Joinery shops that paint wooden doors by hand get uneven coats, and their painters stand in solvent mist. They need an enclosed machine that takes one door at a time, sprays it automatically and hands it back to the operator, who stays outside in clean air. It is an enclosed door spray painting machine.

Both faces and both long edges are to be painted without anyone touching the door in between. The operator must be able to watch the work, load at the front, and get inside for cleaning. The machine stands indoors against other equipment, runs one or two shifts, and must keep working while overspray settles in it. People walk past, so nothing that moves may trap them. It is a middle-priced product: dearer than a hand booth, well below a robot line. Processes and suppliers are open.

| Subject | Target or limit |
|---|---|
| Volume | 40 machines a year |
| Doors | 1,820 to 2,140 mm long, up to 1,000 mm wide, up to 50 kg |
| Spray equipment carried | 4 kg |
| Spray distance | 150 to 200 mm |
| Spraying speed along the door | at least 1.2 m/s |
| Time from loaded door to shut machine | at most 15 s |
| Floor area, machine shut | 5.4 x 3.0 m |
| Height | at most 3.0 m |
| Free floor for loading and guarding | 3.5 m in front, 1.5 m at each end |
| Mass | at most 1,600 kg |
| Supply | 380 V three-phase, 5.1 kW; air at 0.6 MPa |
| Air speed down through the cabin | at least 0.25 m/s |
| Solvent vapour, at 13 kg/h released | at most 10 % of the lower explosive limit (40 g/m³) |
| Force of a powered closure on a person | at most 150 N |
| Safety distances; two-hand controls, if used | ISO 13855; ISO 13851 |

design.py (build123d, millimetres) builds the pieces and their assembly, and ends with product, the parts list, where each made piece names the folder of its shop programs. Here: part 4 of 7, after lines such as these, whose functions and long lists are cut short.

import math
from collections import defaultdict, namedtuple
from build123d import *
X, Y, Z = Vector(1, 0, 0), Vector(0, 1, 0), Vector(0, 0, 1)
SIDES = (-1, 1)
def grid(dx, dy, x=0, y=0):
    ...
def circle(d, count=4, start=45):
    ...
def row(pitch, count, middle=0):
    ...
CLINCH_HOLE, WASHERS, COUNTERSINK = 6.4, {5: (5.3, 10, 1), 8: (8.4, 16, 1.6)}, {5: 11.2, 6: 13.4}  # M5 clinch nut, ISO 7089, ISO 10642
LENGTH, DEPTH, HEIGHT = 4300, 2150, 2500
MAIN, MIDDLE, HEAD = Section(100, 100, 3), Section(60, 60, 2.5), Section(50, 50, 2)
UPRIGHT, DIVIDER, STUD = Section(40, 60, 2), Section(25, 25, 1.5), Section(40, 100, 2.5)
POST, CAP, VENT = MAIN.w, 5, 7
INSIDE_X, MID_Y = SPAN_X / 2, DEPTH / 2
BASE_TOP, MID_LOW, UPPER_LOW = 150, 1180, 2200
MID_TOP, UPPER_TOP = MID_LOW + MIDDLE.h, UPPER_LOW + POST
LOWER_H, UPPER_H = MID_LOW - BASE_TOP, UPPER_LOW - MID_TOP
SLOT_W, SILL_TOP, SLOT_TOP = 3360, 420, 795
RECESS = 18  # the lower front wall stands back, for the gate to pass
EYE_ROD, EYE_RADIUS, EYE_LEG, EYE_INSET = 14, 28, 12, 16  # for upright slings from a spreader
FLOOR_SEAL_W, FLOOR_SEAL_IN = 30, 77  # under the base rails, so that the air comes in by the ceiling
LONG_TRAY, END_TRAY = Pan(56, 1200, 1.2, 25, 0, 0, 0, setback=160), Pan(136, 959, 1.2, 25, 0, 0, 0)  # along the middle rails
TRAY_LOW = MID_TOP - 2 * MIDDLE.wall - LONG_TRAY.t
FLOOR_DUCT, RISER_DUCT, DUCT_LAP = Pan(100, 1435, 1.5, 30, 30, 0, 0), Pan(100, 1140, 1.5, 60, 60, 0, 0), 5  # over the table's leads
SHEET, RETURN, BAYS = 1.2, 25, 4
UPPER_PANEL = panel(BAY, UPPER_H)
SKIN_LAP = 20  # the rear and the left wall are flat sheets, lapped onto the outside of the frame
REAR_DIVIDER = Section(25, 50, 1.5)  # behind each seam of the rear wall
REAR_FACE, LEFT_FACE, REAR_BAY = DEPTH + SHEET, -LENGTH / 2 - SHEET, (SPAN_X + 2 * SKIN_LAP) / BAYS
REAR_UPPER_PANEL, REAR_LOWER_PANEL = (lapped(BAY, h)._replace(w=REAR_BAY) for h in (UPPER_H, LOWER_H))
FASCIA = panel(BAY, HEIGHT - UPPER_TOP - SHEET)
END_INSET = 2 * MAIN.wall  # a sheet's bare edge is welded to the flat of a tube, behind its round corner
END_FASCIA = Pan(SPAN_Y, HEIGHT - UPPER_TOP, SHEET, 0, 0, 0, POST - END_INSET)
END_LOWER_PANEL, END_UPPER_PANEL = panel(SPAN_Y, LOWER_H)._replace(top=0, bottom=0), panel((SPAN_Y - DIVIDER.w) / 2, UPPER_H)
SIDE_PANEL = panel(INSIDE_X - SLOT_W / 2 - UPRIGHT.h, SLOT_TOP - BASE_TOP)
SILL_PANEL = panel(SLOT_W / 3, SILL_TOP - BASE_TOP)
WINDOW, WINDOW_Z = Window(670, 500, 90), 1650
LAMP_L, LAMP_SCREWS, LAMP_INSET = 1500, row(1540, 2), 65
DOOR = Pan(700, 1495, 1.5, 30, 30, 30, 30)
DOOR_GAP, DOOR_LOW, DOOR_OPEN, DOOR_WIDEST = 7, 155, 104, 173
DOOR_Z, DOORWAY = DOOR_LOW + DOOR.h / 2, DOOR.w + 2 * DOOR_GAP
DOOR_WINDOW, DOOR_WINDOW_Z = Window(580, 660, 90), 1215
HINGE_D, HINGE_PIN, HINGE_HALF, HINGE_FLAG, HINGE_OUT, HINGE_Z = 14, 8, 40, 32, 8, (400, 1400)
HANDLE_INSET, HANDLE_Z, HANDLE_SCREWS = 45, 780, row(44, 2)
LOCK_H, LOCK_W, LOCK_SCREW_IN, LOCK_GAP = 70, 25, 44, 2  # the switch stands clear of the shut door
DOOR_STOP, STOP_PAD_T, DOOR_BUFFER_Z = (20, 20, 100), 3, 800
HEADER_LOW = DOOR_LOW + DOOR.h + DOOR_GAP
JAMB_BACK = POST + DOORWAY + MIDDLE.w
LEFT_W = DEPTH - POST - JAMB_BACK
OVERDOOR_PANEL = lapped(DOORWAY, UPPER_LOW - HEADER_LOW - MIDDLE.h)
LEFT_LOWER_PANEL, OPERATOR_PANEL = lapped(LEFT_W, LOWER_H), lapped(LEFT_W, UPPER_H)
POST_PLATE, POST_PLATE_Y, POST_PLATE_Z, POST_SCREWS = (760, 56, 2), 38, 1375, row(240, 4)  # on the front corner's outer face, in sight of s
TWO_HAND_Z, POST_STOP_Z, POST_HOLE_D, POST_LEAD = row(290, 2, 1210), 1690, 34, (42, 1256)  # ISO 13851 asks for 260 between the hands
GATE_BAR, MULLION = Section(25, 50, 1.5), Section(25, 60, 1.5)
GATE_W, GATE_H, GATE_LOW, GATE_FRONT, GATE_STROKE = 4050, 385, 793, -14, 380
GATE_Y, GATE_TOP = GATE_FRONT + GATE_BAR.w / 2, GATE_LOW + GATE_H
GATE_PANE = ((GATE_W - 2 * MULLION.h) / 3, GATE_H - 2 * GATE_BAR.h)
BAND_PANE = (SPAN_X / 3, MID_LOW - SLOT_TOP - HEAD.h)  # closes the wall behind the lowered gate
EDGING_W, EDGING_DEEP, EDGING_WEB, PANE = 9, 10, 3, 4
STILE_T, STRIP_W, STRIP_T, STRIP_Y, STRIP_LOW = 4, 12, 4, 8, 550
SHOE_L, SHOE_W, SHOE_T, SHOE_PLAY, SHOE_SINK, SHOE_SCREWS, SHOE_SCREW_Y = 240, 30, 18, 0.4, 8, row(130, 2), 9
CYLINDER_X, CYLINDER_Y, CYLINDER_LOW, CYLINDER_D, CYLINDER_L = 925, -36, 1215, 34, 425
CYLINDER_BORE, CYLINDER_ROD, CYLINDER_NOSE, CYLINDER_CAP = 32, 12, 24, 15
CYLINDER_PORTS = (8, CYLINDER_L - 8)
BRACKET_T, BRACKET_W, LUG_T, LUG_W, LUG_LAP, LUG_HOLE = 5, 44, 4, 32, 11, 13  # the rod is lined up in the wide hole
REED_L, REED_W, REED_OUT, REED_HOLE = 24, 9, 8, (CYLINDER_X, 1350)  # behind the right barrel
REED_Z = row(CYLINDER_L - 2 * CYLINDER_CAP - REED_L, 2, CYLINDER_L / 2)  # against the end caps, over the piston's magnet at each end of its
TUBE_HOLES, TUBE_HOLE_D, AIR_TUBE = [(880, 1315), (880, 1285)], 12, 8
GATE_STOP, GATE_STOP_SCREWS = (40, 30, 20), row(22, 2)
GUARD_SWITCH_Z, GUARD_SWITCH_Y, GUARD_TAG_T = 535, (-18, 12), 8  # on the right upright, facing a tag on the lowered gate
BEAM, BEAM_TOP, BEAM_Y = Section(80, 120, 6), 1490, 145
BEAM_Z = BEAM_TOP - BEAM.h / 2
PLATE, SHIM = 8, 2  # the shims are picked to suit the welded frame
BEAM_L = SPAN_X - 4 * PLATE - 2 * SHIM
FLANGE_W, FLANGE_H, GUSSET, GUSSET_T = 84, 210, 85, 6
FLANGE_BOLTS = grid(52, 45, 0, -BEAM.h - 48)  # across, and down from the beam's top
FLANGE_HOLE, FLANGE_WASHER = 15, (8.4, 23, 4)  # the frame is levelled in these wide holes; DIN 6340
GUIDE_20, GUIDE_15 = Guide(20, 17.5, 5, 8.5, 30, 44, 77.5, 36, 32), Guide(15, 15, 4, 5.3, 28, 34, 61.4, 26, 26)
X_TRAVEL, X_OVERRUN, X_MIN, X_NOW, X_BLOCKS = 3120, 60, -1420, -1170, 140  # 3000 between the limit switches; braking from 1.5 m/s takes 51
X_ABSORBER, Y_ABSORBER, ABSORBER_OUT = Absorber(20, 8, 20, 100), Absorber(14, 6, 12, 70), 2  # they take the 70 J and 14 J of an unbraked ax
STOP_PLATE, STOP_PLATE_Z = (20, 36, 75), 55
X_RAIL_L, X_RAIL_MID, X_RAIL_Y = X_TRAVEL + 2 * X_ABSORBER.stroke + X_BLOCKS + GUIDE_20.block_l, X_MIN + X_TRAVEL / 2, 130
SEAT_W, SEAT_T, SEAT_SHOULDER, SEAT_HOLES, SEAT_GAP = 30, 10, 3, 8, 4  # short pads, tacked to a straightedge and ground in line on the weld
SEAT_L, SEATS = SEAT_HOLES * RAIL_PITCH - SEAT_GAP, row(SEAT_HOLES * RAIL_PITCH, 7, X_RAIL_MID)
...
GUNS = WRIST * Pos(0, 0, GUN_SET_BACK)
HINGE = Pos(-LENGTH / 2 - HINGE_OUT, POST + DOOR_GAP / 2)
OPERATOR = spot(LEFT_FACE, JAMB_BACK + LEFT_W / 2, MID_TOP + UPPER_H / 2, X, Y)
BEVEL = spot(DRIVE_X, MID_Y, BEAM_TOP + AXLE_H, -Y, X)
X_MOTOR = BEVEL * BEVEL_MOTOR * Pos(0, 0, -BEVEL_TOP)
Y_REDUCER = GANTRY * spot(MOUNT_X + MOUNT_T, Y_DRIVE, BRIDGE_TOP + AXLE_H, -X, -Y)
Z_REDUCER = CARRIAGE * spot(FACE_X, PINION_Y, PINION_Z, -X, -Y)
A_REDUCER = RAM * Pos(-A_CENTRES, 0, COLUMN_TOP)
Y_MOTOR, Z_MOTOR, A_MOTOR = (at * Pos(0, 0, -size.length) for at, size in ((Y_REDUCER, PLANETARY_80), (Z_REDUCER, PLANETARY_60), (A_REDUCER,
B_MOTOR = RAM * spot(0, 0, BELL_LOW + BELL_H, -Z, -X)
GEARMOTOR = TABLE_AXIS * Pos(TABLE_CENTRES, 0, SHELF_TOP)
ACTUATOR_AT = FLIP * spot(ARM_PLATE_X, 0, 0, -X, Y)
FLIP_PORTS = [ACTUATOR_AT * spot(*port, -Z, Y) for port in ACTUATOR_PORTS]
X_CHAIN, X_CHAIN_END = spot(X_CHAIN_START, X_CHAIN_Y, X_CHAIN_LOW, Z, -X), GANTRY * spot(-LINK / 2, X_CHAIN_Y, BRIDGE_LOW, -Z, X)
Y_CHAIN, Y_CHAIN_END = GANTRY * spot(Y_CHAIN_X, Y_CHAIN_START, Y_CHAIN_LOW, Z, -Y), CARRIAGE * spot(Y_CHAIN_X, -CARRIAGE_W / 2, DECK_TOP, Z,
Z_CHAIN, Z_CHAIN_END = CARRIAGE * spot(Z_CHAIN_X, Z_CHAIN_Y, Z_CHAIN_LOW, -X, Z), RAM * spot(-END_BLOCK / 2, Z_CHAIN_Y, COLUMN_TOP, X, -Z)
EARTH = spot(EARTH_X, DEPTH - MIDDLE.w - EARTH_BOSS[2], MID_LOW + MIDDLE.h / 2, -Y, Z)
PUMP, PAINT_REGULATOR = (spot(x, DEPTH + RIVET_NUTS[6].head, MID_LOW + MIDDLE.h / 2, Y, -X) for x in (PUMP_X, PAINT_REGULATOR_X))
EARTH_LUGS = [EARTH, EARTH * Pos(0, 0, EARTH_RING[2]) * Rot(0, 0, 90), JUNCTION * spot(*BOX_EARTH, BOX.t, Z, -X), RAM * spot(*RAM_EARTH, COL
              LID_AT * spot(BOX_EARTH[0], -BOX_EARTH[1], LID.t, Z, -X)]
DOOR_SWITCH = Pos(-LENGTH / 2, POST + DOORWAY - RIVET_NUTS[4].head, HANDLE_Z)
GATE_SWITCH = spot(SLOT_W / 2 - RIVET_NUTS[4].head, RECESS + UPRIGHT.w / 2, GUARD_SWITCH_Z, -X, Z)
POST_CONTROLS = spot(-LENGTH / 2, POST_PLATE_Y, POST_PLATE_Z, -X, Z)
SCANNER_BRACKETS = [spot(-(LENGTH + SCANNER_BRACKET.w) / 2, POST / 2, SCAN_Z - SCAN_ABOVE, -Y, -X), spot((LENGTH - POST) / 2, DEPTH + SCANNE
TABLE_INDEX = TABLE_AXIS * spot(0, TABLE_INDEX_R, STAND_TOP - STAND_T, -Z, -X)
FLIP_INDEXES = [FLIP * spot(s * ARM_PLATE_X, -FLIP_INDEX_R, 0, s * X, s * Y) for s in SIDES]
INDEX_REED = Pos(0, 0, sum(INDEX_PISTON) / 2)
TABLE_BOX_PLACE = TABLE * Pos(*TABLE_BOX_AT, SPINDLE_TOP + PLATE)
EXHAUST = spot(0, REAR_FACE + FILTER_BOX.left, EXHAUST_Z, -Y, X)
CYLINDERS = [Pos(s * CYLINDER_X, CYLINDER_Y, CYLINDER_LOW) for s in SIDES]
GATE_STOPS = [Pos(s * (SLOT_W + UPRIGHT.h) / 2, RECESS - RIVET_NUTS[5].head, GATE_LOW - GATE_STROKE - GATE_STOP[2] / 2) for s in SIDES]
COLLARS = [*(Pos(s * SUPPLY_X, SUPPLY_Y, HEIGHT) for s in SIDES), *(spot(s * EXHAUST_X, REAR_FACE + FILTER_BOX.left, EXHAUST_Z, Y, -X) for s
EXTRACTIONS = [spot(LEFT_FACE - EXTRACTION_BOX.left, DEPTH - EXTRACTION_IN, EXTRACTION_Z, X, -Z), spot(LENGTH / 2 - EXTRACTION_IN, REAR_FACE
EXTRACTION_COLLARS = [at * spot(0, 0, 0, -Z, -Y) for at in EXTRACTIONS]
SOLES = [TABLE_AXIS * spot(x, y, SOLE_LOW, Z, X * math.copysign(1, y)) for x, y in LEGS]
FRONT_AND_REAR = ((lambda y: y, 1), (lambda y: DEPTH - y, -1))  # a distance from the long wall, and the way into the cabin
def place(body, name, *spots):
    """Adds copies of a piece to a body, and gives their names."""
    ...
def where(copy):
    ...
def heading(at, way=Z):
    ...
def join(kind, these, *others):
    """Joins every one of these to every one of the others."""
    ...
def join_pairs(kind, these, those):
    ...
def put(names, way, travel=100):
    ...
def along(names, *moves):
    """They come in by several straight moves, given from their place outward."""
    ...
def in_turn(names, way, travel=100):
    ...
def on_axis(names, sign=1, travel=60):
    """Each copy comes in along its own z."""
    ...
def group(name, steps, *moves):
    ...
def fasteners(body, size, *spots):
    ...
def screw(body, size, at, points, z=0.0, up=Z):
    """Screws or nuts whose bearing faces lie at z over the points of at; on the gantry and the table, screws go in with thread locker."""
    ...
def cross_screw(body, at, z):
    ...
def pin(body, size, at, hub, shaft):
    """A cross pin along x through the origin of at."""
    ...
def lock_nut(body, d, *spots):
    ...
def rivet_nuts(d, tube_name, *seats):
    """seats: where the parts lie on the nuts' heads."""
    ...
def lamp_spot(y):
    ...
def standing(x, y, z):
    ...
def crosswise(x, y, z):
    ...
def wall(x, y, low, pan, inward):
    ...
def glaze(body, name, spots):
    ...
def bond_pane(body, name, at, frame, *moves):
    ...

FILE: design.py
def cabin():
    """Frame, walls and service door: MIG welded, the panels stitched in from inside, and painted as one."""
    def weld(name, spots, way, *to):
        names = place("cabin", name, *spots)
        join("weld", names, *to)
        steps.extend(in_turn(names, way) if isinstance(way, Vector) else [step for name in names for step in along([name], *way)])
        return names

    def panels(names, y, low, pan, inward, *to):
        fitted = [weld(name, [wall(x, y, low, pan, inward)], -inward, *to)[0] for name, x in zip(names, row(pan.w, len(names)))]
        join_pairs("weld", fitted, fitted[1:])
        return fitted

    steps = []
    corners = grid(LENGTH - POST, DEPTH - POST, 0, MID_Y)
    posts = [weld("Post" if k else "Control post", [standing(x, y, CAP)], Z)[0] for k, (x, y) in enumerate(corners)]
    for post, (x, y) in zip(posts, corners):
        weld("Post cap", [Pos(x, y, 0)], -Z, [post])
        cap = weld("Post cap", [Pos(x, y, HEIGHT - CAP)], Z, [post])
        weld("Lifting eye", [Pos(x, y + math.copysign(POST / 2 - EYE_INSET, y - MID_Y), HEIGHT)], Z, cap)
    front, rear, left, right = posts[::2], posts[1::2], posts[:2], posts[2:]
    base_z, middle_z, upper_z = BASE_TOP - POST / 2, MID_LOW + MIDDLE.h / 2, UPPER_LOW + POST / 2
    base = [weld("Base rail", [Pos(-INSIDE_X, y(POST / 2), base_z)], -s * Y, pair) for (y, s), pair in zip(FRONT_AND_REAR, (front, rear))]
    upper = [weld("Upper rail", [spot(-s * INSIDE_X, y(POST / 2), upper_z, Z, s * X)], -s * Y, pair) for (y, s), pair in zip(FRONT_AND_REAR, (front, rear))]
    (left_base, left_upper), (right_base, right_upper) = ([weld("End rail", [crosswise(s * (LENGTH - POST) / 2, POST, z)], s * X, pair) for z in (base_z, upper_z)] for s, pair in zip(SIDES, (left, right)))
    end_x = (LENGTH - MIDDLE.w) / 2
    front_middle = weld("Front middle rail", [Pos(-INSIDE_X, MIDDLE.w / 2, middle_z)], -Y, front)
    rear_middle = weld("Rear middle rail", [Pos(-INSIDE_X, DEPTH - MIDDLE.w / 2, middle_z)], Y, rear)
    right_middle = weld("End middle rail", [crosswise(end_x, POST, middle_z)], X, right)
    divider = weld("Divider", [standing((LENGTH - DIVIDER.w) / 2, MID_Y, MID_TOP)], X, right_middle, right_upper)
    jamb = weld("Jamb", [standing(-end_x, JAMB_BACK - MIDDLE.w / 2, BASE_TOP)], -X, left_base, left_upper)
    header = weld("Door header", [crosswise(-end_x, POST, HEADER_LOW + MIDDLE.h / 2)], -X, jamb, left[:1])
    left_middle = weld("Short middle rail", [crosswise(-end_x, JAMB_BACK, middle_z)], -X, jamb, left[1:])
    head = weld("Head rail", [Pos(-INSIDE_X, RECESS + HEAD.w / 2, SLOT_TOP + HEAD.h / 2)], -Y, front)
    uprights = [weld(name, [standing(s * (SLOT_W + UPRIGHT.h) / 2, RECESS + UPRIGHT.w / 2, BASE_TOP)], -Y, base[0], head)[0] for s, name in zip(SIDES, ("Slot upright", "Switch upright"))]
    steps += rivet_nuts(4, uprights[1:], *[GATE_SWITCH * Pos(x, 0) for x in HANDLE_SCREWS])
    for upright, at in zip(uprights, GATE_STOPS):
        steps += rivet_nuts(5, [upright], *[at * spot(x, 0, 0, -Y) for x in GATE_STOP_SCREWS])
    for (y, s), rail in zip(FRONT_AND_REAR, upper):
        steps += rivet_nuts(5, rail, *[lamp_spot(y) * Pos(x, 0) for x in LAMP_SCREWS])
    steps += rivet_nuts(6, rear_middle, *[at * Pos(x, 0) for at in (PUMP, PAINT_REGULATOR) for x in PUMP_BOLTS])
    steps += rivet_nuts(4, jamb, *[DOOR_SWITCH * spot(LOCK_SCREW_IN, 0, z, -Y) for z in HANDLE_SCREWS])
    weld("Earth boss", [EARTH * Pos(0, 0, -EARTH_BOSS[2])], -Y, rear_middle)
    stud = weld("Rear stud", [standing(0, DEPTH - STUD.w / 2, BASE_TOP)], -Y, base[1], rear_middle)
    lower_studs = weld("Lower divider", [standing(s * REAR_BAY, DEPTH - REAR_DIVIDER.w / 2, BASE_TOP) for s in SIDES], Y, base[1], rear_middle)
    upper_studs = weld("Upper divider", [standing(x, DEPTH - REAR_DIVIDER.w / 2, MID_TOP) for x in row(REAR_BAY, BAYS - 1)], Y, rear_middle, upper[1])
    for x, soles in zip(row(STAND_W - LEG.w, 2), (SOLES[:2], SOLES[2:])):
        bearer = weld("Bearer", [crosswise(x, POST, base_z)], Y, base[0])
        weld("Bearer foot", [standing(x, y, 0) for y in BEARER_FEET], -Z, bearer)
        weld("Bearer pad", [at * Pos(0, 0, -FOOT_PAD_T) for at in soles], Z, bearer)
    long_x, long_y = INSIDE_X - LONG_TRAY.h / 2, MIDDLE.w + LONG_TRAY.w / 2
    weld("Long tray", [spot(x, DEPTH - long_y, TRAY_LOW, Z, Y) for x in (-long_x, LONG_TRAY.h - long_x, long_x)], Z, rear_middle)
    weld("Long tray", [spot(long_x, long_y, TRAY_LOW, Z, -Y)], Z, front_middle)
    for s, rail, places in ((1, right_middle, SIDES), (-1, left_middle, (1,))):
        weld("End tray", [spot(s * (LENGTH / 2 - MIDDLE.w - END_TRAY.w / 2), MID_Y + k * END_TRAY.h / 2, TRAY_LOW, Z, s * X) for k in places], (Z * 50, -s * X * 250, Z * HEIGHT), rail)
    for (y, s), pair in zip(FRONT_AND_REAR, (front, rear)):
        for end, post in zip(SIDES, pair):
            weld("Wall plate", [spot(end * (INSIDE_X - PLATE / 2) - s * PLATE / 2, y(BEAM_Y), BEAM_TOP, s * X, s * Y)], -end * X, [post])
    weld("Cylinder bracket", [at * Pos(0, 0, -BRACKET_T) for at in CYLINDERS], -Y, front_middle)
    for at, post in zip(SCANNER_BRACKETS, (posts[0], posts[-1])):
        weld("Scanner bracket", [at], heading(at, X), [post])
    door_stops = [Pos(DOOR.left + STOP_PAD_T + (DOOR_STOP[0] - LENGTH) / 2, POST + DOORWAY - DOOR_STOP[1] / 2, z) for z in HINGE_Z]
    stops = weld("Door stop", door_stops, -Y, jamb)
    duct_y = DEPTH - POST - RISER_DUCT.left
    duct = weld("Floor duct", [spot(DUCT_X, duct_y + DUCT_LAP - FLOOR_DUCT.h / 2, FLOOR_DUCT.left, -Z)], Z)
    weld("Riser duct", [spot(DUCT_X, duct_y, FLOOR_DUCT.left + RISER_DUCT.h / 2, Y, -X)], Z, duct, base[1])

    windows = panels(["Window panel", "Left cylinder panel", "Right cylinder panel", "Window panel"], 0, MID_TOP, UPPER_PANEL, Y, front_middle, upper[0])
    sills = panels(["Sill panel"] * 3, RECESS, BASE_TOP, SILL_PANEL, Y, base[0])
    join_pairs("weld", sills[::2], uprights)
    for s, upright, post in zip(SIDES, uprights, front):
        weld("Side panel", [wall(s * (INSIDE_X - SIDE_PANEL.w / 2), RECESS, BASE_TOP, SIDE_PANEL, Y)], -Y, [upright, post], base[0])
        weld("Guide strip", [standing(s * (INSIDE_X - STRIP_W / 2), STRIP_Y, STRIP_LOW)], -Y, [post])
    rear_upper = panels(["Rear upper panel", "Rear upper panel", "Entry panel", "Rear upper panel"], REAR_FACE, MID_TOP - SKIN_LAP, REAR_UPPER_PANEL, -Y, rear_middle, upper[1])
    exhausts = panels(["Rear lower panel", "Left exhaust panel", "Right exhaust panel", "Extraction panel"], REAR_FACE, BASE_TOP - SKIN_LAP, REAR_LOWER_PANEL, -Y, base[1], rear_middle)
    for studs, sheets in ((upper_studs, rear_upper), ([lower_studs[0], *stud, lower_studs[1]], exhausts)):
        join_pairs("weld", rear[:1] + studs, sheets)
        join_pairs("weld", studs + rear[1:], sheets)
    weld("Collar", COLLARS[2:], Y, weld("Filter box", [EXHAUST], Y, exhausts[1:3]))
    for (y, s), rail in zip(FRONT_AND_REAR, upper):
        panels(["Fascia panel"] * BAYS, y(0), UPPER_TOP, FASCIA, s * Y, rail)
    for s, rail, pair in zip(SIDES, (left_upper, right_upper), (left, right)):
        weld("End fascia", [wall(s * (LENGTH / 2 - END_INSET), MID_Y, UPPER_TOP, END_FASCIA, -s * X)], s * X, rail, pair)
    weld("End lower panel", [wall(LENGTH / 2 - END_INSET, MID_Y, BASE_TOP, END_LOWER_PANEL, -X)], X, right_base, right_middle, right)
    weld("End upper panel", [wall(LENGTH / 2, y, MID_TOP, END_UPPER_PANEL, -X) for y in row(END_UPPER_PANEL.w + DIVIDER.w, 2, MID_Y)], X, right_middle, right_upper, divider)
    weld("Overdoor panel", [wall(LEFT_FACE, POST + DOORWAY / 2, HEADER_LOW + MIDDLE.h - SKIN_LAP, OVERDOOR_PANEL, X)], -X, header, left_upper, jamb, left[:1])
    left_lower = weld("Left lower panel", [wall(LEFT_FACE, JAMB_BACK + LEFT_W / 2, BASE_TOP - SKIN_LAP, LEFT_LOWER_PANEL, X)], -X, left_base, left_middle, jamb, left[1:])
    weld("Operator panel", [OPERATOR], -X, left_middle, left_upper, jamb, left[1:])
    for box, neck, sheet in zip(EXTRACTIONS, EXTRACTION_COLLARS, (left_lower, exhausts[3:])):
        weld("Extraction collar", [neck], heading(neck), weld("Extraction box", [box], heading(neck), sheet))

    swung = HINGE * Rot(0, 0, DOOR_OPEN)
    leaf = swung * spot(HINGE_OUT, (DOOR_GAP + DOOR.w) / 2, DOOR_Z, X, Y)
    fixed = place("cabin", "Hinge pin half", *[HINGE * Pos(0, 0, z) for z in HINGE_Z])
    loose = place("service door", "Hinge socket half", *[swung * Pos(0, 0, z) for z in HINGE_Z])
    door = place("service door", "Service door", leaf)
    join("weld", fixed, left[:1])
    join("weld", loose, door)
    steps += put(fixed + loose, -X) + on_axis(door)

    grip = leaf * Pos(DOOR.w / 2 - HANDLE_INSET, HANDLE_Z - DOOR_Z)
    steps += glaze("cabin", "Window", [where(name) * Pos(0, WINDOW_Z - MID_TOP - UPPER_H / 2) for name in windows])
    steps += glaze("service door", "Door", [leaf * Pos(0, DOOR_WINDOW_Z - DOOR_Z)])
    steps += on_axis(place("service door", "Door handle", grip * Rot(0, 180, 0))) + on_axis(place("service door", "Door magnet", grip))
    steps += screw("service door", "ISO4762 M4x35", grip, [(0, y) for y in HANDLE_SCREWS], DOOR.left)
    steps += put(place("cabin", "Door switch", DOOR_SWITCH), -Y) + screw("cabin", "ISO4762 M4x40", DOOR_SWITCH, [(LOCK_SCREW_IN, -LOCK_W, z) for z in HANDLE_SCREWS], up=-Y)
    pads = place("cabin", "Stop pad", *[at * spot(-DOOR_STOP[0] / 2, 0, 0, -X, Y) for at in door_stops])
    join_pairs("glue", pads, stops)
    buffer = spot(-LENGTH / 2, DOOR_BUFFER_Y, DOOR_BUFFER_Z, -X)
    steps += on_axis(pads) + along(place("cabin", "Bumper", buffer), -X * 30, -Y * 100) + screw("cabin", "ISO4762 M5x25", buffer, [(0, 0)], BUMPER_SEAT)
    steps += on_axis(place("cabin", "Gate switch", GATE_SWITCH)) + screw("cabin", "ISO4762 M4x40", GATE_SWITCH, [(x, 0) for x in HANDLE_SCREWS], LOCK_W)
    steps += on_axis(place("cabin", "Post grommet", spot(-INSIDE_X, *POST_LEAD, -X)), -1, 30)
    controls = put(place("cabin", "Control plate", POST_CONTROLS), -X)
    for name, levels in (("Two-hand button", TWO_HAND_Z), ("Stop button", [POST_STOP_Z])):
        controls += control(name, [POST_CONTROLS * Pos(z - POST_PLATE_Z, 0, POST_PLATE[2]) for z in levels], POST_PLATE[2])
    steps += group("post controls", controls, -X * 62, -Y * 100) + screw("cabin", "ISO7380 M4x8", POST_CONTROLS, [(z, 0) for z in POST_SCREWS], POST_PLATE[2])
    for (y, s), rail, end_rail in zip(FRONT_AND_REAR, base, (left_base, right_base)):
        for name, at, way_in, to in (("Long floor seal", Pos(0, y(FLOOR_SEAL_IN)), -s * Y, rail), ("End floor seal", crosswise(s * (FLOOR_SEAL_IN - LENGTH / 2), MID_Y, 0), -s * X, end_rail)):
            seal = place("cabin", name, at)
            join("glue", seal, to)
            steps += put(seal, way_in, 150)
    for x in row(BAND_PANE[0], 3):
        steps += bond_pane("cabin", "Band", spot(x, RECESS + 2 * HEAD.wall + EDGING_DEEP / 2, MID_LOW - BAND_PANE[1] / 2, Y), head + front_middle, Y * 250, -X * x / 8, Z * HEIGHT)
    return steps


def gate():
    steps = on_axis(place("cabin", "Tube grommet", *[spot(s * x, 0, z, Y) for s in SIDES for x, z in TUBE_HOLES], spot(REED_HOLE[0], 0, REED_HOLE[1], Y)), -1)
    for at in CYLINDERS:
        barrel = place("cabin", "Cylinder barrel", at)
        cylinder = put(barrel + place("gate", "Cylinder rod", at), Z)
        if at is CYLINDERS[1]:
            reeds, bands = (place("cabin", name, *[at * Pos(0, 0, z) for z in REED_Z]) for name in ("Reed switch", "Reed band"))
            join("clamp", bands, barrel)
            join_pairs("clamp", bands, reeds)
            cylinder = group("sensed cylinder", cylinder + put(reeds, Y, 40) + [{"put": bands, "in_place": "wound"}], Z * 100)
        steps += cylinder
        steps += lock_nut("cabin", CYLINDER_NOSE, at * spot(0, 0, -BRACKET_T, -Z))
        steps += put(fasteners("gate", "ISO4035 M10x1.25", at * Pos(0, 0, GATE_TOP + LUG_T - CYLINDER_LOW)), -Z)
        for name, z in zip(("Air fitting", "Throttle elbow"), CYLINDER_PORTS):
            steps += on_axis(place("cabin", name, at * spot(-CYLINDER_D / 2 - 1, 0, z, -X, -Z)))

    bars = place("gate", "Gate bar", *[Pos(-GATE_W / 2, GATE_Y, z) for z in row(GATE_H - GATE_BAR.h, 2, GATE_LOW + GATE_H / 2)])
    mullions = place("gate", "Gate mullion", *[standing(x, GATE_Y, GATE_LOW + GATE_BAR.h) for x in row(GATE_PANE[0] + MULLION.h, 2)])
    stiles = place("gate", "Gate stile", *[standing(x, GATE_Y, GATE_LOW) for x in row(GATE_W + STILE_T, 2, STILE_T / 2)])
    lugs = place("gate", "Gate lug", *[at * Pos(0, 0, GATE_TOP - CYLINDER_LOW) for at in CYLINDERS])
    join("weld", mullions + stiles, bars)
    join("weld", lugs, bars[1:])
    frame = in_turn(bars + mullions + stiles + lugs, -Y)
    for x in row(GATE_PANE[0] + MULLION.h, 3):
        frame += bond_pane("gate", "Gate", spot(x, GATE_Y, GATE_LOW + GATE_H / 2, Y), bars, -Y * 100)
    tag = place("gate", "Gate tag", spot(GATE_SWITCH.position.X - LOCK_W / 2, GATE_Y + PANE / 2, GUARD_SWITCH_Z + GATE_STROKE, Y, X))
    join("glue", tag, ["Gate pane-3"])
    frame += on_axis(tag)
    for s in SIDES:
        shoe = spot(s * (GATE_W / 2 + STILE_T), GATE_FRONT, GATE_TOP - SHOE_L / 2, s * X, -s * Z)
        frame += on_axis(place("gate", "Gate shoe", shoe)) + screw("gate", "ISO4762 M4x14", shoe, [(x, SHOE_SCREW_Y) for x in SHOE_SCREWS], SHOE_T - SHOE_SINK)
    steps += group("gate", frame, Z * (STRIP_LOW - GATE_TOP - 4), -Y * 200)
    for at, seat in zip(CYLINDERS, GATE_STOPS):
        steps += screw("gate", "ISO4035 M10x1.25", at, [(0, 0)], GATE_TOP - CYLINDER_LOW, -Z)
        stop = seat * Pos(0, -GATE_STOP[1] / 2)
        steps += put(place("cabin", "Gate stop", stop), -Y) + screw("cabin", "ISO4762 M5x45", stop, [(x, -GATE_STOP[1] / 2, 0) for x in GATE_STOP_SCREWS], up=-Y)
    return steps


def sensors(body, faces, nut_at, nut_side=-Z, name="Proximity switch"):
    """Proximity switches that look along z of each face, each locked by a nut that bears nut_at behind it."""
    return on_axis(place(body, name, *faces), -1, 70) + lock_nut(body, SENSOR_D, *[at * spot(0, 0, -nut_at, nut_side) for at in faces])


def index_pin(body, moving, at, plate_t, drawn=0):
    """A locking cylinder whose nose passes a plate, and the reed switch that reports its pin home."""
    barrel = place(body, "Index barrel", at)
    reed, band = (place(body, name, at * INDEX_REED) for name in ("Reed switch", "Reed band"))
    join("clamp", band, barrel, reed)
    unit = put(barrel + place(moving, "Index pin", at * Pos(0, 0, drawn)), Z) + put(reed, heading(at, Y), 40) + [{"put": band, "in_place": "wound"}]
    return group(moving, unit, heading(at) * 100) + lock_nut(body, INDEX_NOSE, at * spot(0, 0, -plate_t, -Z))


STATION_SWITCHES = [TABLE_AXIS * spot(*station(turn), WHEEL_LOW + WHEEL_FACE + FLAG_HEAD[1] + SENSOR_GAP, -Z) for turn in STATION_TURNS]
TABLE_STOP_TURN = TABLE_OVERRUN + 2 * math.degrees(math.asin((FLAG_HEAD[0] + TABLE_STOP_D) / (4 * STATION_R)))

def pedestal():
    top = place("cabin", "Pedestal top", TABLE_AXIS * Pos(0, 0, STAND_TOP - STAND_T))
    legs = place("cabin", "Pedestal leg", *[at * standing(0, 0, SOLE[2]) for at in SOLES])
    soles = place("cabin", "Pedestal sole", *SOLES)
    shelf = place("cabin", "Pedestal shelf", GEARMOTOR * Pos(0, 0, -SHELF[2]))
    join("weld", legs, top)
    join_pairs("weld", soles, legs)
    join("weld", shelf, legs[2:])
    stops = place("cabin", "Table stop", *[TABLE_AXIS * spot(*station(turn + s * TABLE_STOP_TURN), STAND_TOP - STAND_T, -Z) for turn, s in zip(STATION_TURNS, SIDES)])
    join("weld", stops, top)
    steps = put(top, Z) + put(legs, -Z) + put(soles, -Z) + put(shelf, X, 150) + put(stops, -Z, 250)

    drum, spindle = place("cabin", "Bearing drum", TABLE_AXIS), place("table", "Table spindle", TABLE)
    races = [TABLE_AXIS * spot(0, 0, z, s * Z) for z, s in zip(CUP_SEATS, SIDES)]
    cups, cones = place("cabin", "Taper cup", *races), place("table", "Taper cone", *races)
    seals = place("cabin", "Table seal", *[TABLE_AXIS * spot(0, 0, z, -Z) for z in (DRUM_TOP, DRUM_LOW + TABLE_SEAL_T)])  # both lips point down: spent grease leaves by the lower
    join("press", cups + seals, drum)
    join("press", cones, spindle)
    steps += put(drum, Z) + screw("cabin", "ISO4762 M8x30", TABLE_AXIS, DRUM_BOLTS, STAND_TOP - STAND_T, -Z)
    steps += put([cups[1], cones[1]], Z) + put(seals[:1], Z) + put(spindle, Z, 200) + put([cups[0], cones[0]], -Z)
    steps += along(place("table", "Spindle key", TABLE * Pos(0, 0, SPINDLE_KEY_Z)), heading(TABLE, X) * 12, -Z * 100) + put(seals[1:], -Z)
    steps += on_axis(place("cabin", "Grease nipple", TABLE_AXIS * spot(*GREASE_POINT, GREASE_OUT, Z)))
    steps += sensors("cabin", STATION_SWITCHES, STAND_TOP - STAND_T - STATION_SWITCHES[0].position.Z, Z)
    wheel = put(place("table", "Table wheel", TABLE * spot(0, 0, TAPER_LOW, -Z)), Z) + screw("table", "ISO4762 M10x16", TABLE, FLAGS, WHEEL_LOW + WHEEL_FACE)
    steps += group("wheel", wheel, -Z * 70, -X * 38, -Z * 250)
    steps += on_axis(place("table", "Spindle nut", TABLE * spot(0, 0, WHEEL_LOW, -Z))) + index_pin("cabin", "table lock", TABLE_INDEX, STAND_T, INDEX_STROKE)

    meshed = GEARMOTOR * Rot(0, 0, 180 / TABLE_PINION.teeth - TABLE_NOW * TABLE_WHEEL.teeth / TABLE_PINION.teeth)
    drive = put(place("cabin", "Table gearmotor", GEARMOTOR) + place("table rotor", "Table rotor", GEARMOTOR * TABLE_MOTOR) + place("table pinion", "Table output", meshed), Z)
    drive += on_axis(place("table pinion", "Table pinion", meshed * Pos(0, 0, TABLE_PINION_LOW)))
    drive += screw("table pinion", "ISO4026 M6x10", meshed, [(0, TABLE_WORM_SHAFT / 2 + 10, TABLE_PINION_LOW + TABLE_PINION_LINES[0][2][1] / 2)], up=Y)
    steps += group("table drive", drive, X * 250) + screw("cabin", "ISO7089 M8", GEARMOTOR, SHELF_BOLTS, -SHELF[2], -Z)
    steps += screw("cabin", "ISO4762 M8x25", GEARMOTOR, SHELF_BOLTS, -SHELF[2] - WASHERS[8][2], -Z)
    for s in SIDES:
        cover = TABLE_AXIS * spot(s * GEAR_COVER_X, 0, GEAR_COVER_Z, -s * X, -s * Y)
        steps += along(place("cabin", "Gear cover", cover), s * X * 40, Z * 250)
        for side in SIDES:
            steps += screw("cabin", "ISO7380 M5x8", cover, gear_cover_screws(side), up=side * X)
    return group("pedestal", steps, Z * HEIGHT) + [step for sole in soles for step in screw("cabin", "ISO4762 M10x20", where(sole), SOLE_BOLTS, SOLE[2])]


def turntable():
    side = (LADDER_W - LADDER.w) / 2
    rails = [place("table", name, TABLE * Pos(-LADDER_L / 2, s * side, LADDER_Z))[0] for name, s in (("Front ladder rail", -1), ("Rear ladder rail", 1))]
    ties = place("table", "Ladder tie", *[TABLE * crosswise(s * x, -TIE_L / 2, LADDER_Z) for x in TIES for s in SIDES])
    hub = place("table", "Hub plate", TABLE * Pos(0, 0, SPINDLE_TOP))
    join("weld", ties + hub, rails)
    join("weld", hub, ties[:2])
    sleeves = place("table", "Crush tube", *[TABLE * spot(x, TIE_L / 2 + LADDER.wall, LADDER_Z + z, Y) for x, z in ARM_HOLES])
    join("weld", sleeves, rails[1:])
    bosses = place("table", "Index boss", *[TABLE * spot(0, s * TABLE_INDEX_R, SPINDLE_TOP, -Z) for s in SIDES])
    join("weld", bosses, hub)
    steps = group("centre beam", put(rails, Z) + on_axis(sleeves) + put(ties, Z) + put(hub, Z) + on_axis(bosses), Z * 45, Y * 250, Z * HEIGHT)
    steps += screw("table", "ISO4762 M10x20", TABLE, SPINDLE_BOLTS, SPINDLE_TOP + PLATE)
    steps += on_axis(place("table", "Table box", TABLE_BOX_PLACE)) + screw("table", "ISO4762 M4x30", TABLE_BOX_PLACE, [(0, y) for y in TABLE_BOX_SCREWS], TABLE_BOX[2])

    for s, lock, index in zip(SIDES, ("idler lock", "driven lock"), FLIP_INDEXES):
        root, out = TABLE * spot(s * ARM_X, LADDER_W / 2, LADDER_Z, Y, X), heading(TABLE, s * X)
        flange, arm = place("table", "Arm flange", root), place("table", "Arm", TABLE * crosswise(s * ARM_X, LADDER_W / 2 + PLATE, LADDER_Z))
        cheek = place("table", "Arm plate", FLIP * spot(s * (ARM_PLATE_X - PLATE / 2) - PLATE / 2, 0, 0, X, Y))
        join("weld", flange + cheek, arm)
        inner, outer = FLIP * spot(s * (ARM_PLATE_X - PLATE), 0, 0, -s * X, -s * Y), FLIP * spot(s * ARM_PLATE_X, 0, 0, s * X, s * Y)
        housings = [inner] if s > 0 else [inner, outer]  # back to back, the idler's two carry the crossbar's overhang
        inserts = [at * Pos(0, 0, FLANGE_UNIT_MID) for at in housings]
        unit = put(arm, Z) + on_axis(flange, -1) + put(cheek, -out)
        for at, insert in zip(housings, inserts):
            unit += put(place("table", "Flange bearing", at) + place("flip", "Flange bearing insert", insert), heading(at))
        bar = place("flip", "Crossbar", FLIP * Pos(s * CROSSBAR_X, 0))
        if s > 0:
            shaft, actuator = place("flip", "Flip shaft", ACTUATOR_AT), place("table", "Flip actuator", ACTUATOR_AT)
            reeds = place("table", "Flip reed", *[ACTUATOR_AT * REED_GROOVE * Pos(x, 0) for x in FLIP_REEDS])
            join("clamp", reeds, actuator)
            unit += put(actuator + shaft, out) + screw("table", "ISO4762 M10x35", inner, FLIP_BOLTS, FLANGE_UNIT_T)
            unit += on_axis(place("table", "Throttle elbow", *FLIP_PORTS)) + put(reeds, Z)
        else:
            shaft = place("flip", "Idler stub", FLIP * spot(CROSSBAR[0] / 2 - CROSSBAR_X, 0, 0, -X, Z))
            unit += screw("table", "ISO4762 M10x45", inner, FLIP_BOLTS, FLANGE_UNIT_T) + screw("table", "ISO7040 M10", outer, FLIP_BOLTS, FLANGE_UNIT_T) + put(shaft, out, 150)
        for insert in inserts:
            unit += screw("flip", "ISO4026 M6x5", insert, [(0, FLIP_SHAFT / 2 + 5, INSERT_GRUB)], up=Y)
        unit += index_pin("table", lock, index, PLATE)
        unit += put(bar, -out) + pin("flip", "ISO2338 8x50", FLIP * spot(s * CROSSBAR_X, 0, 0, X, Z), bar, shaft)
        steps += group(arm[0], unit, Z * HEIGHT) + screw("table", "ISO4762 M10x60", root, ARM_BOLTS, PLATE) + screw("table", "ISO7040 M10", root, ARM_BOLTS, -LADDER.w, -Z)
    return steps


def door_on_rods():
    leaf = place("flip", "Door leaf", FLIP)
    rods = place("flip", "Holding rod", *[FLIP * spot(s * (WORK[0] / 2 - SPIKE_L + ROD_L), y, 0, -s * X) for s in SIDES for y in ROD_Y])
    knobs = place("flip", "Star knob", *[FLIP * Pos(s * CROSSBAR_X, y, ROD_D / 2 + KNOB_STUD) for s in SIDES for y in ROD_Y])
    steps = on_axis(rods, -1, ROD_L) + put(leaf, Z, HEIGHT)
    steps[-1]["aside"] = {rod: list(heading(where(rod)) * -2 * SPIKE_L) for rod in rods}
    return steps + on_axis(knobs)


def guideway(body, name, at, guide, length, blocks, size, bumpers=False):
    """A rail with its blocks, (body, place along the rail), and the bumpers at its ends; the blocks are run aside for the screws."""
    unit = place(body, f"{name} rail", at) + [place(moving, f"{name} block", at * Pos(x, 0))[0] for moving, x in blocks]
    steps = put(unit, heading(at))
    for covered in (False, True):
        steps += screw(body, size, at, [(x, 0) for x in rail_holes(guide, length) if covered == any(abs(x - k) < guide.block_l for _, k in blocks)], guide.h - guide.sink)
    steps[-1]["aside"] = {name: list(heading(at, X) * 350) for name in unit[1:]}
    if bumpers:
        steps += on_axis(place(body, "Bumper", *[at * Pos(x, 0) for x in bumper_holes(length)]))
        steps += screw(body, "ISO4762 M5x25", at, [(x, 0) for x in bumper_holes(length)], BUMPER_SEAT)
    return steps


def idler(body, name, at, side):
    """at: on the carrying face under the idler's axle, with x toward the belt's span; the bracket stands on that side in y."""
    slots, bolts = idler_holes(0, 0, 1, side)
    bracket = at * spot(0, side * (IDLER_W + IDLER_BRACKET.h) / 2, 0, Z, -side * X)
    jack = at * spot(bolts[0][0], bolts[0][1] - side * JACK_BOLTS[0], 0, Z, -side * X)
    axle = at * spot(0, 0, AXLE_H, -side * Y, X)
    steps = on_axis(place(body, "Idler bracket", bracket)) + screw(body, "ISO4762 M6x10", at, slots, IDLER_BRACKET.t)
    steps += put(place(name, "Idler pulley", axle) + place(body, "Idler hub", axle), heading(at))
    steps += screw(body, "ISO4762 M10x40", axle, [(0, 0)], IDLER_W / 2) + screw(body, "ISO7040 M10", axle, [(0, 0)], -IDLER_W / 2 - IDLER_BRACKET.t, -Z)
    steps += on_axis(place(body, "Jack block", jack)) + screw(body, "ISO4762 M5x20", at, bolts, JACK_BLOCK[2])
    for size, x in (("ISO4026 M6x35", 35), ("ISO4032 M6", JACK_GAP + JACK_BLOCK[0])):  # tightens the belt, and is locked
        steps += screw(body, size, at, [(IDLER_BRACKET.w / 2 + x, side * (IDLER_W + IDLER_BRACKET.t) / 2, JACK_Z)], up=X)
    return steps


X_BRACKETS = [spot(x, DEPTH - BEAM_Y + BEAM.w / 2, X_LIMIT_Z, Y, -X) for x in X_LIMITS]
X_SWITCHES = [spot(x, DEPTH - TRUCK_Y + TRUCK_W / 2 + SENSOR_GAP, X_LIMIT_Z, -Y) for x in X_LIMITS]
Y_SWITCH = CARRIAGE * spot(-BRIDGE.w / 2 - LIMIT_CAM[2] - SENSOR_GAP, LIMIT_Y, LIMIT_Z, X)
HOME_SWITCH = CARRIAGE * spot(COLUMN_X + SPINE_FACE + HOME_SPACER_L + 4 + SENSOR_GAP, HOME_Y, HOME_Z, -X)


def absorber(body, name, size, cap, held):
    """It is screwed in from the front, and locked behind the piece that holds it."""
    nut = place(body, f"Lock nut M{size.d}", cap * spot(0, 0, -absorber_seat(size) - held, -Z))
    return on_axis(place(body, name, cap), travel=size.length + 40) + on_axis(nut, travel=size.length - held + 10)


def servo(body, axis, at, size):
    steps = put(place(body, f"{axis} stator", at) + place(f"{axis.lower()} rotor", f"{axis} rotor", at), -heading(at), 60)
    return steps + screw(body, f"ISO4762 M{size.bolt}x{20 if size.bolt == 6 else 16}", at, circle(size.circle), -SERVO_FLANGE, -Z)


def planetary(body, output, size, at, axis):
    """The case, input and output of a planetary reducer."""
    return place(body, f"Planetary {size} case", at) + place(f"{axis} rotor", f"Planetary {size} input", at) + place(output, f"Planetary {size} output", at)


def chain_screws(body, at):
    return screw(body, "ISO7380 M5x10", at, [(LINK / 2, y) for y in CHAIN_BOLTS], CHAIN_FLOOR)


def chain_seat(body, name, at, chain, pan, way):
    """A folded piece with the two nuts that take a chain's end."""
    sheet, nuts = place(body, name, at), place(body, "Clinch nut", *[chain * spot(LINK / 2, y, -pan.t, -Z) for y in CHAIN_BOLTS])
    join("press", nuts, sheet)
    return group(name, put(sheet, Z) + on_axis(nuts, travel=15), way * 100)


def hung_trough(body, name, at, chain, pan):
    return chain_seat(body, name, at, chain, pan, -heading(at, Y)) + screw(body, "ISO7380 M5x10", at, [(x, pan.h / 2 - pan.t, TROUGH_SCREW_Z) for x in TROUGH_SCREWS], up=-Y)


def rail_frame():
    beams = place("cabin", "Front rail beam", Pos(0, BEAM_Y, BEAM_Z)) + place("cabin", "Rear rail beam", Pos(0, DEPTH - BEAM_Y, BEAM_Z))
    cross = place("cabin", "Drive beam", crosswise(DRIVE_X, BEAM_Y + BEAM.w / 2, BEAM_Z))
    pads = place("cabin", "Bearing pad", *[Pos(DRIVE_X, y(PILLOW_Y), BEAM_TOP) for y, s in FRONT_AND_REAR])
    join("weld", cross, beams, pads)
    steps, bolts, caps = put(beams, Z) + put(cross, Z, 150) + put(pads, Z), [], []
    for (y, s), beam in zip(FRONT_AND_REAR, beams):
        pads = place("cabin", "Rail seat", *[Pos(x, y(X_RAIL_Y), BEAM_TOP) for x in SEATS])
        join("weld", pads, [beam])
        steps += put(pads, Z)
        for end, x in zip(SIDES, X_ENDS):
            stop = place("cabin", "Stop plate", Pos(x + end * (absorber_seat(X_ABSORBER) + STOP_PLATE[0] / 2), y(X_RAIL_Y), BEAM_TOP))
            caps.append(spot(x, y(X_RAIL_Y), BEAM_TOP + STOP_PLATE_Z, -end * X))
            face = spot(end * BEAM_L / 2, y(BEAM_Y), BEAM_TOP, end * X, end * Y)
            flange = place("cabin", "Beam flange", face)
            gusset = place("cabin", "Gusset", spot(end * BEAM_L / 2, y(BEAM_Y) + end * GUSSET_T / 2, BEAM_TOP - BEAM.h, -end * Y, -end * X))
            join("weld", flange + gusset + stop, [beam])
            join("weld", gusset, flange)
            steps += on_axis(flange) + put(gusset, -Z) + put(stop, Z)
            seats, way_in = [face * spot(u, v, 0, -Z) for u, v in FLANGE_BOLTS], (-end * X * 250, s * Y * 250, Z * HEIGHT)
            bolts += put(place("cabin", "Beam shim", face * Pos(0, 0, PLATE)), Z, 250) + along(place("cabin", "Flange washer", *seats), *way_in)
            bolts += along(fasteners("cabin", "ISO4762 M8x25", *[at * Pos(0, 0, FLANGE_WASHER[2]) for at in seats]), *way_in)

    for (y, s), name in zip(FRONT_AND_REAR, ("front x idler", "rear x idler")):
        blocks = [("bridge", x) for x in row(X_BLOCKS, 2, X_NOW - X_RAIL_MID)]
        steps += guideway("cabin", "X", Pos(X_RAIL_MID, y(X_RAIL_Y), BEAM_TOP + SEAT_T), GUIDE_20, X_RAIL_L, blocks, "ISO4762 M5x16")
        steps += idler("cabin", name, Pos(IDLER_X, y(BELT_Y), BEAM_TOP), -s)
    for bracket in X_BRACKETS:
        steps += on_axis(place("cabin", "Sensor bracket", bracket)) + screw("cabin", "ISO7380 M4x8", bracket, SENSOR_BOLTS, SENSOR_BRACKET[2])
    steps += hung_trough("cabin", "X trough", Pos(X_TROUGH_MID, X_CHAIN_Y, X_CHAIN_LOW - X_TROUGH.t), X_CHAIN, X_TROUGH)
    steps += put(place("cabin", "X chain", X_CHAIN), Z) + chain_screws("cabin", X_CHAIN)

    sleeve, bevel_input = place("x shaft", "Bevel output", BEVEL), place("x rotor", "Bevel input", BEVEL * BEVEL_MOTOR)
    steps += put(place("cabin", "Bevel case", BEVEL) + sleeve + bevel_input, Z) + screw("cabin", "ISO4762 M6x16", BEVEL, [(x, 10 - AXLE_H, z) for x, z in BEVEL_BOLTS], up=Y)
    steps += servo("cabin", "X", X_MOTOR, X_SERVO)
    bearings = [spot(DRIVE_X, y(PILLOW_Y), BEAM_TOP + AXLE_H, s * Y, -s * X) for y, s in FRONT_AND_REAR]
    for at in bearings:
        steps += put(place("cabin", "Pillow block", at) + place("x shaft", "Pillow block insert", at), Z)
        steps += screw("cabin", "ISO4762 M10x25", at, [(x, 14 - PILLOW_H, 0) for x in PILLOW_BOLTS], up=Y)
    shaft = place("x shaft", "Cross shaft", BEVEL)
    steps += put(shaft, -Y, 1900) + pin("x shaft", "ISO2338 6x32", BEVEL * Pos(0, 0, BEVEL_PIN), sleeve, shaft)
    for (y, s), bearing in zip(FRONT_AND_REAR, bearings):
        at = spot(DRIVE_X, y(BELT_Y), BEAM_TOP + AXLE_H, -s * Y, X)
        pulley = place("x shaft", "X pulley", at)
        steps += on_axis(pulley) + pin("x shaft", "ISO2338 6x32", at * Pos(0, 0, -HUB_MID), pulley, shaft)
        steps += screw("x shaft", "ISO4026 M6x5", bearing, [(0, SHAFT_D / 2 + 5, INSERT_GRUB)], up=Y)
    for name, x in zip(("Notched rail guard", "Rail guard"), GUARD_X):
        guard = spot(x, BEAM_Y - BEAM.w / 2, GUARD_LOW, -Y, X)
        sheet = place("cabin", name, guard)
        stays = place("cabin", "Guard stay", *[guard * Pos(k - x, GUARD[1] - GUARD_STAY[1] / 2, GUARD[2]) for k in GUARD_STAYS if abs(k - x) < GUARD[0] / 2])
        join("weld", stays, sheet)  # spot welds
        steps += group(name, put(sheet, -Y) + on_axis(stays), -Y * 60)
        steps += screw("cabin", "ISO7380 M5x10", guard, [(k, GUARD_SCREW_Z - GUARD_LOW) for k in GUARD_SCREWS], GUARD[2])
    for cap in caps:
        steps += absorber("cabin", "X absorber", X_ABSORBER, cap, STOP_PLATE[0])
    switches = along(place("cabin", "Limit switch", *X_SWITCHES), -Y * 70, Z * 1000)  # they would not pass the upper rail
    switches += along(place("cabin", "Lock nut M12", *[at * Pos(0, 0, SENSOR_BRACKET[2]) for at in X_BRACKETS]), Y * 55, Z * 100, -Y * 200, Z * 1000)
    return group("rail frame", steps, Z * 1400) + bolts + switches


def ram():
    """The column with its swivel and the guns."""
    ends = [RAM * Pos(0, 0, COLUMN_LOW), RAM * spot(0, 0, COLUMN_TOP, -Z)]
    blocks = place("ram", "Column block", *ends)
    races = [at * Pos(0, 0, SWIVEL_SEAT - BEARING_6005[3]) for at in ends]
    outer, inner = place("ram", "Swivel bearing outer ring", *races), place("swivel", "Swivel bearing inner ring", *races)
    seal, shaft = place("ram", "Swivel seal", ends[0]), place("swivel", "Swivel tube", RAM * Pos(0, 0, SWIVEL_LOW))
    join_pairs("press", outer + seal, blocks + blocks)
    spine = RAM * spot(END_BLOCK / 2, 0, COLUMN_LOW, X, Z)
    steps = put(blocks[:1], Z) + put(place("ram", "Column tube", ends[0] * Pos(0, 0, END_BLOCK_H - COLUMN_SOCKET)), Z) + put(blocks[1:], Z)
    steps += on_axis(place("ram", "Spine", spine)) + screw("ram", "ISO10642 M6x25", spine, [(z - COLUMN_LOW, y) for z in SPINE_BOLT_Z for y in SPINE_BOLTS], SPINE_T)
    steps += guideway("ram", "Z", RAM * spot(SPINE_FACE, Z_RAIL_Y, Z_RAIL_MID, X, Z), GUIDE_20, Z_RAIL_L, [("carriage", z - Z_RAIL_MID) for z in Z_BLOCKS], "ISO4762 M5x20", bumpers=True)
    rack = RAM * spot(SPINE_FACE, RACK_BACK, RACK_LOW, X, Z)
    steps += on_axis(place("ram", "Rack", rack)) + screw("ram", "ISO4762 M4x25", rack, [(RACK_L / 2 + x, -RACK_BOLT_IN) for x in RACK_BOLTS], RACK)
    flag = RAM * spot(SPINE_FACE, HOME_Y, HOME_Z, X)
    steps += on_axis(place("ram", "Flag spacer", flag)) + screw("ram", "ISO4762 M4x30", flag, [(0, 0)], HOME_SPACER_L)  # its head is the home switch's flag
    steps += put([outer[0], inner[0]], -Z) + put([outer[1], inner[1]], Z) + put(seal, -Z)
    sleeve = put(shaft, Z) + put(place("swivel", "Seal sleeve", RAM * Pos(0, 0, SLEEVE_LOW)), -Z, 220) + cross_screw("swivel", RAM, SWIVEL_SCREW_Z[1])
    sleeve += put(place("swivel", "Wave spring", RAM * Pos(0, 0, SLEEVE_LOW + SLEEVE_L)), Z, 950)
    steps += group("swivel tube", sleeve, -Z * 950)

    case = planetary("ram", "a pulley", 60, A_REDUCER, "a")
    small = RAM * Pos(-A_CENTRES, 0, A_BELT_Z)
    motor = put(place("ram", "Swivel motor plate", RAM * Pos(0, 0, COLUMN_TOP)), Z)
    motor += put(case, -Z) + screw("ram", "ISO4762 M5x16", A_REDUCER, circle(PLANETARY_60.circle), MOTOR_PLATE_T) + servo("ram", "A", A_MOTOR, A_SERVO)
    motor += on_axis(place("ram", "Earth lug", EARTH_LUGS[3])) + screw("ram", "ISO4762 M6x8", EARTH_LUGS[3], [(0, 0)], EARTH_RING[2])
    pulleys = put(place("a pulley", "A pulley", small) + place("swivel", "Swivel pulley", RAM * Pos(0, 0, A_BELT_Z)), Z) + [{"put": place("ram", "A belt", small), "in_place": "wound"}]
    steps += group("swivel motor", motor, Z * 300) + group("swivel pulleys", pulleys, Z * 100)  # both pulleys go on with the belt round them
    steps += screw("a pulley", "ISO4026 M5x6", small, [(0, PLANETARY_60.shaft / 2 + 6, -HUB_MID)], up=Y) + cross_screw("swivel", RAM, SWIVEL_SCREW_Z[2])
    steps += screw("ram", "ISO4762 M5x16", RAM, TOP_BOLTS, COLUMN_TOP + MOTOR_PLATE_T)  # beside the pulley and the belt, once this is tight
    steps += put(place("swivel", "Motor bell", RAM * Pos(0, 0, BELL_LOW)), Z) + cross_screw("swivel", RAM, SWIVEL_SCREW_Z[3])

    flange = RAM * Pos(0, 0, TILT_Z + WORM_TOP)
    axle = WRIST * spot(0, 0, 0, X, Z)
    bar, rod = place("guns", "Gun bar", axle), place("b rotor", "Tilt rod", RAM * Pos(0, 0, ROD_LOW))
    coupling = place("b rotor", "Coupling", RAM * Pos(0, 0, ROD_TOP + 1))
    steps += put(place("swivel", "Wrist flange", flange), -Z) + cross_screw("swivel", RAM, SWIVEL_SCREW_Z[0])
    worm = put(place("swivel", "Worm case", WRIST * Rot(0, 0, 180)) + place("b rotor", "Worm input", RAM * Pos(0, 0, TILT_Z)) + place("guns", "Worm output", axle), -Z)
    steps += group("worm", worm + put(rod, Z), -Z * 1200)
    steps += screw("swivel", "ISO4762 M5x16", flange, circle(WORM_CIRCLE), WRIST_FLANGE_T)
    steps += put(coupling, Z) + servo("swivel", "B", B_MOTOR, B_SERVO)
    steps += group("gun bar", put(bar, Z) + put(place("guns", "Gun key", axle), Z), X * 100)
    for s in SIDES:
        at = axle * Pos(0, 0, s * (WORM_HALF + GUN_CLAMP[0] / 2)) * Rot(0, 0, 180)
        clamp = place("guns", "Gun clamp", at)
        join("clamp", clamp, bar)
        steps += put(clamp, s * X) + screw("guns", "ISO4762 M5x30", at, [(GUN_PINCH_Z, GUN_CLAMP[1] / 2, 0)], up=Y)
        steps += put(place("guns", "Spray gun", GUNS * Pos(s * GUN_X, 0)), s * X) + screw("guns", "ISO4762 M5x50", GUNS, [(s * (GUN_X + GUN_W / 2), 0, z) for z in GUN_BOLTS], up=s * X)
    arm = RAM * spot((Z_CHAIN_ARM.h - END_BLOCK) / 2 - Z_CHAIN_ARM.t, END_BLOCK / 2, COLUMN_TOP - Z_CHAIN_ARM.w / 2, Y, -Z)
    steps += chain_seat("ram", "Z chain arm", arm, Z_CHAIN_END, Z_CHAIN_ARM, Y) + screw("ram", "ISO7380 M5x10", RAM, [(x, END_BLOCK / 2 + Z_CHAIN_ARM.t, COLUMN_TOP - SIDE_BOLT_Z) for x in SIDE_BOLTS], up=Y)
    return steps + put(place("ram", "Chain end", Z_CHAIN_END), Y) + chain_screws("ram", Z_CHAIN_END)

def lift():
    face = CARRIAGE * spot(FACE_X - FACE_T, 0, 0, X, Y)
    case = planetary("carriage", "z pinion", 60, Z_REDUCER, "z")
    seated = Z_REDUCER * Pos(0, 0, PLANETARY_60.reach + 1 - PINION_L)
    steps = put(place("carriage", "Lift plate", face * Pos(0, FACE_LOW)), X) + put(case, X)
    steps += screw("carriage", "ISO4762 M5x20", Z_REDUCER, circle(PLANETARY_60.circle), FACE_T) + servo("carriage", "Z", Z_MOTOR, Z_SERVO)
    steps += on_axis(place("z pinion", "Lift pinion", seated)) + screw("z pinion", "ISO4026 M5x6", seated, [(0, PLANETARY_60.shaft / 2 + 6, (PINION_L - PINION_FACE) / 2)], up=Y)
    steps += sensors("carriage", [Y_SWITCH], Y_SWITCH.position.X - face.position.X, name="Limit switch") + group("ram", ram(), -X * 200)
    steps += screw("carriage", "ISO7089 M5", face, FACE_BLOCK_BOLTS, FACE_T) + screw("carriage", "ISO4762 M5x18", face, FACE_BLOCK_BOLTS, FACE_T + WASHERS[5][2])
    return steps + sensors("carriage", [HOME_SWITCH], FACE_X - HOME_SWITCH.position.X + X_NOW)


def gantry():
    top = GANTRY * Pos(0, 0, BRIDGE_TOP)
    steps = put(place("bridge", "Bridge", GANTRY * crosswise(0, 0, BRIDGE_LOW + BRIDGE.h / 2)), Z)
    for x in Y_RAILS:
        blocks = [("carriage", y) for y in row(Y_BLOCKS, 2, Y_NOW - Y_RAIL_MID)]
        steps += guideway("bridge", "Y", top * crosswise(x, Y_RAIL_MID, 0), GUIDE_15, Y_RAIL_L, blocks, "ISO4762 M4x16")
    steps += idler("bridge", "y idler", top * crosswise(0, Y_IDLER, 0), -1)
    case = planetary("bridge", "y pulley", 80, Y_REDUCER, "y")
    pulley = Y_REDUCER * Pos(0, 0, MOUNT_X + MOUNT_T)
    steps += put(place("bridge", "Y drive mount", top * spot(MOUNT_X, Y_DRIVE, 0, X, Y)), Z) + screw("bridge", "ISO4762 M6x22", top, [(MOUNT_X + MOUNT_T / 2, Y_DRIVE + y) for y in MOUNT_BOLTS], MOUNT_FOOT)
    drive = put(case, Z) + on_axis(place("y pulley", "Y pulley", pulley)) + screw("y pulley", "ISO4026 M5x6", pulley, [(0, PLANETARY_80.shaft / 2 + 6, -HUB_MID)], up=Y)
    steps += group("y drive", drive + servo("bridge", "Y", Y_MOTOR, Y_SERVO), X * 100) + screw("bridge", "ISO4762 M6x30", Y_REDUCER, circle(PLANETARY_80.circle), MOUNT_T)
    for cam in [GANTRY * spot(-BRIDGE.w / 2, y, LIMIT_Z, -X) for y in Y_CAMS]:
        steps += on_axis(place("bridge", "Limit cam", cam)) + screw("bridge", "ISO10642 M5x12", cam, [(x, 0) for x in LIMIT_CAM_SCREWS], LIMIT_CAM[2])
    steps += hung_trough("bridge", "Y trough", GANTRY * crosswise(Y_CHAIN_X, Y_TROUGH_MID, Y_CHAIN_LOW - Y_TROUGH.t), Y_CHAIN, Y_TROUGH)
    steps += put(place("bridge", "Y chain", Y_CHAIN), Z) + chain_screws("bridge", Y_CHAIN)
    steps += put(place("bridge", "Chain end", X_CHAIN_END), -Z) + chain_screws("bridge", X_CHAIN_END)

    risers = [CARRIAGE * crosswise(0, y, DECK_TOP) for y in RISER_Y]
    steps += put(place("carriage", "Carriage deck", CARRIAGE * Pos(0, 0, DECK_LOW)), Z) + screw("carriage", "ISO4762 M4x16", CARRIAGE, DECK_BOLTS, DECK_TOP)
    steps += put(place("carriage", "Belt riser", *risers), Z) + [{"put": place("bridge", "Y belt", top * spot(0, Y_IDLER, AXLE_H, X, Y)), "in_place": "threaded"}]
    for riser in risers:
        steps += put(place("carriage", "Belt clamp", riser * Pos(0, 0, RISER_H)), Z) + screw("carriage", "ISO4762 M4x45", riser, CLAMP_BOLTS, RISER_H + CLAMP[2])
    steps += put(place("carriage", "Chain end", Y_CHAIN_END), Z) + chain_screws("carriage", Y_CHAIN_END)
    shield = CARRIAGE * spot(DECK_TONGUE[0], 0, 0, X, Y)
    outer_side = put(place("carriage", "Carriage shield", shield), X) + put(place("carriage", "Chain keeper", shield * Pos(0, 0, SHIELD_T)), X)
    steps += group("carriage side", outer_side + screw("carriage", "ISO7380 M5x8", shield, KEEPER_BOLTS, up=-Z), X * 100)
    steps += screw("carriage", "ISO7380 M5x16", shield, SHIELD_BOLTS, SHIELD_T)
    steps += group("lift", lift(), -X * 300) + screw("carriage", "ISO4762 M6x25", CARRIAGE, [(FACE_X - FACE_T, y, DECK_LOW + DECK_T / 2) for y in FACE_BOLTS], up=-X)
    for s in SIDES:
        steps += put(place("carriage", "Cheek", CARRIAGE * spot(0, s * (CARRIAGE_W + CHEEK_T) / 2 + CHEEK_T / 2, 0, -Y, X)), Z, 300)
        steps += screw("carriage", "ISO4762 M5x16", CARRIAGE, [(x, s * (CARRIAGE_W / 2 + CHEEK_T), z) for x, z in CHEEK_BOLTS], up=s * Y)
    side = CARRIAGE_W / 2 + CHEEK_T
    foot = CARRIAGE * spot(Z_CHAIN_X + Z_CHAIN_FOOT.t - Z_CHAIN_FOOT.h / 2, side, Z_CHAIN_FOOT_Z, Y, Z)
    steps += chain_seat("carriage", "Z chain foot", foot, Z_CHAIN, Z_CHAIN_FOOT, Y) + screw("carriage", "ISO7380 M5x10", CARRIAGE, [(Z_CHAIN_X + x, side + Z_CHAIN_FOOT.t, z) for x, z in Z_FOOT_BOLTS], up=Y)
    steps += put(place("carriage", "Z chain", Z_CHAIN), Y) + chain_screws("carriage", Z_CHAIN)
    for way_out, end, middle in zip(SIDES, Y_ENDS, Y_STOPS):
        stop = place("bridge", "Stop block", top * Pos(STOP_BLOCK_X, middle))
        unit = put(stop, Z) + absorber("bridge", "Y absorber", Y_ABSORBER, top * spot(STOP_BLOCK_X, end, STOP_BLOCK_Z, -way_out * Y), STOP_BLOCK[1])
        steps += group(stop[0], unit, Z * 800) + screw("bridge", "ISO4762 M6x75", where(stop[0]), STOP_BLOCK_BOLTS, STOP_BLOCK[2])

    trucks, before, after = [GANTRY * spot(0, y(TRUCK_Y), TRUCK_LOW, Z, s * X) for y, s in FRONT_AND_REAR], [], []
    for (y, s), at in zip(FRONT_AND_REAR, trucks):
        before += put(place("bridge", "Truck", at), Z) + screw("bridge", "ISO4762 M5x20", at, TRUCK_BLOCK_BOLTS, TRUCK_T - TRUCK_SINK)
        before += [{"put": place("cabin", "X belt", spot(IDLER_X, y(BELT_Y), BEAM_TOP + AXLE_H, Y, X)), "in_place": "threaded"}]
        before += put(place("bridge", "Belt clamp", *[at * Pos(k * CLAMP_X, BELT_Y - TRUCK_Y, TRUCK_T) for k in SIDES]), Z)
        before += screw("bridge", "ISO4762 M4x14", at, TRUCK_CLAMP_BOLTS, TRUCK_T + CLAMP[2])
        after += screw("bridge", "ISO4762 M6x20", GANTRY, [(u, y(v)) for u, v in BRIDGE_BOLTS], BRIDGE_LOW + BRIDGE.wall)
    return before + group("gantry", steps, Z * 1600) + after


def control(name, spots, wall_t, *way_out):
    nuts = place("cabin", f"Lock nut M{CONTROLS[name][0]}", *[at * spot(0, 0, -wall_t, -Z) for at in spots])
    return on_axis(place("cabin", name, *spots), travel=80) + along(nuts, heading(spots[0]) * -150, *way_out)


def terminal_rail(at):
    kinds = ["Terminal block"] * 11 + ["Fuse block"] * 2 + ["Terminal block"] * 2 + ["Earth block"]
    rail, blocks = place("cabin", "Terminal rail", at), [place("cabin", kind, at * Pos(x, 0))[0] for kind, x in zip(kinds, TERMINAL_X)]
    join("clamp", blocks, rail)
    return group("terminal rail", put(rail, Y) + put(blocks, X, TERMINAL_RAIL_L), Y * 150)
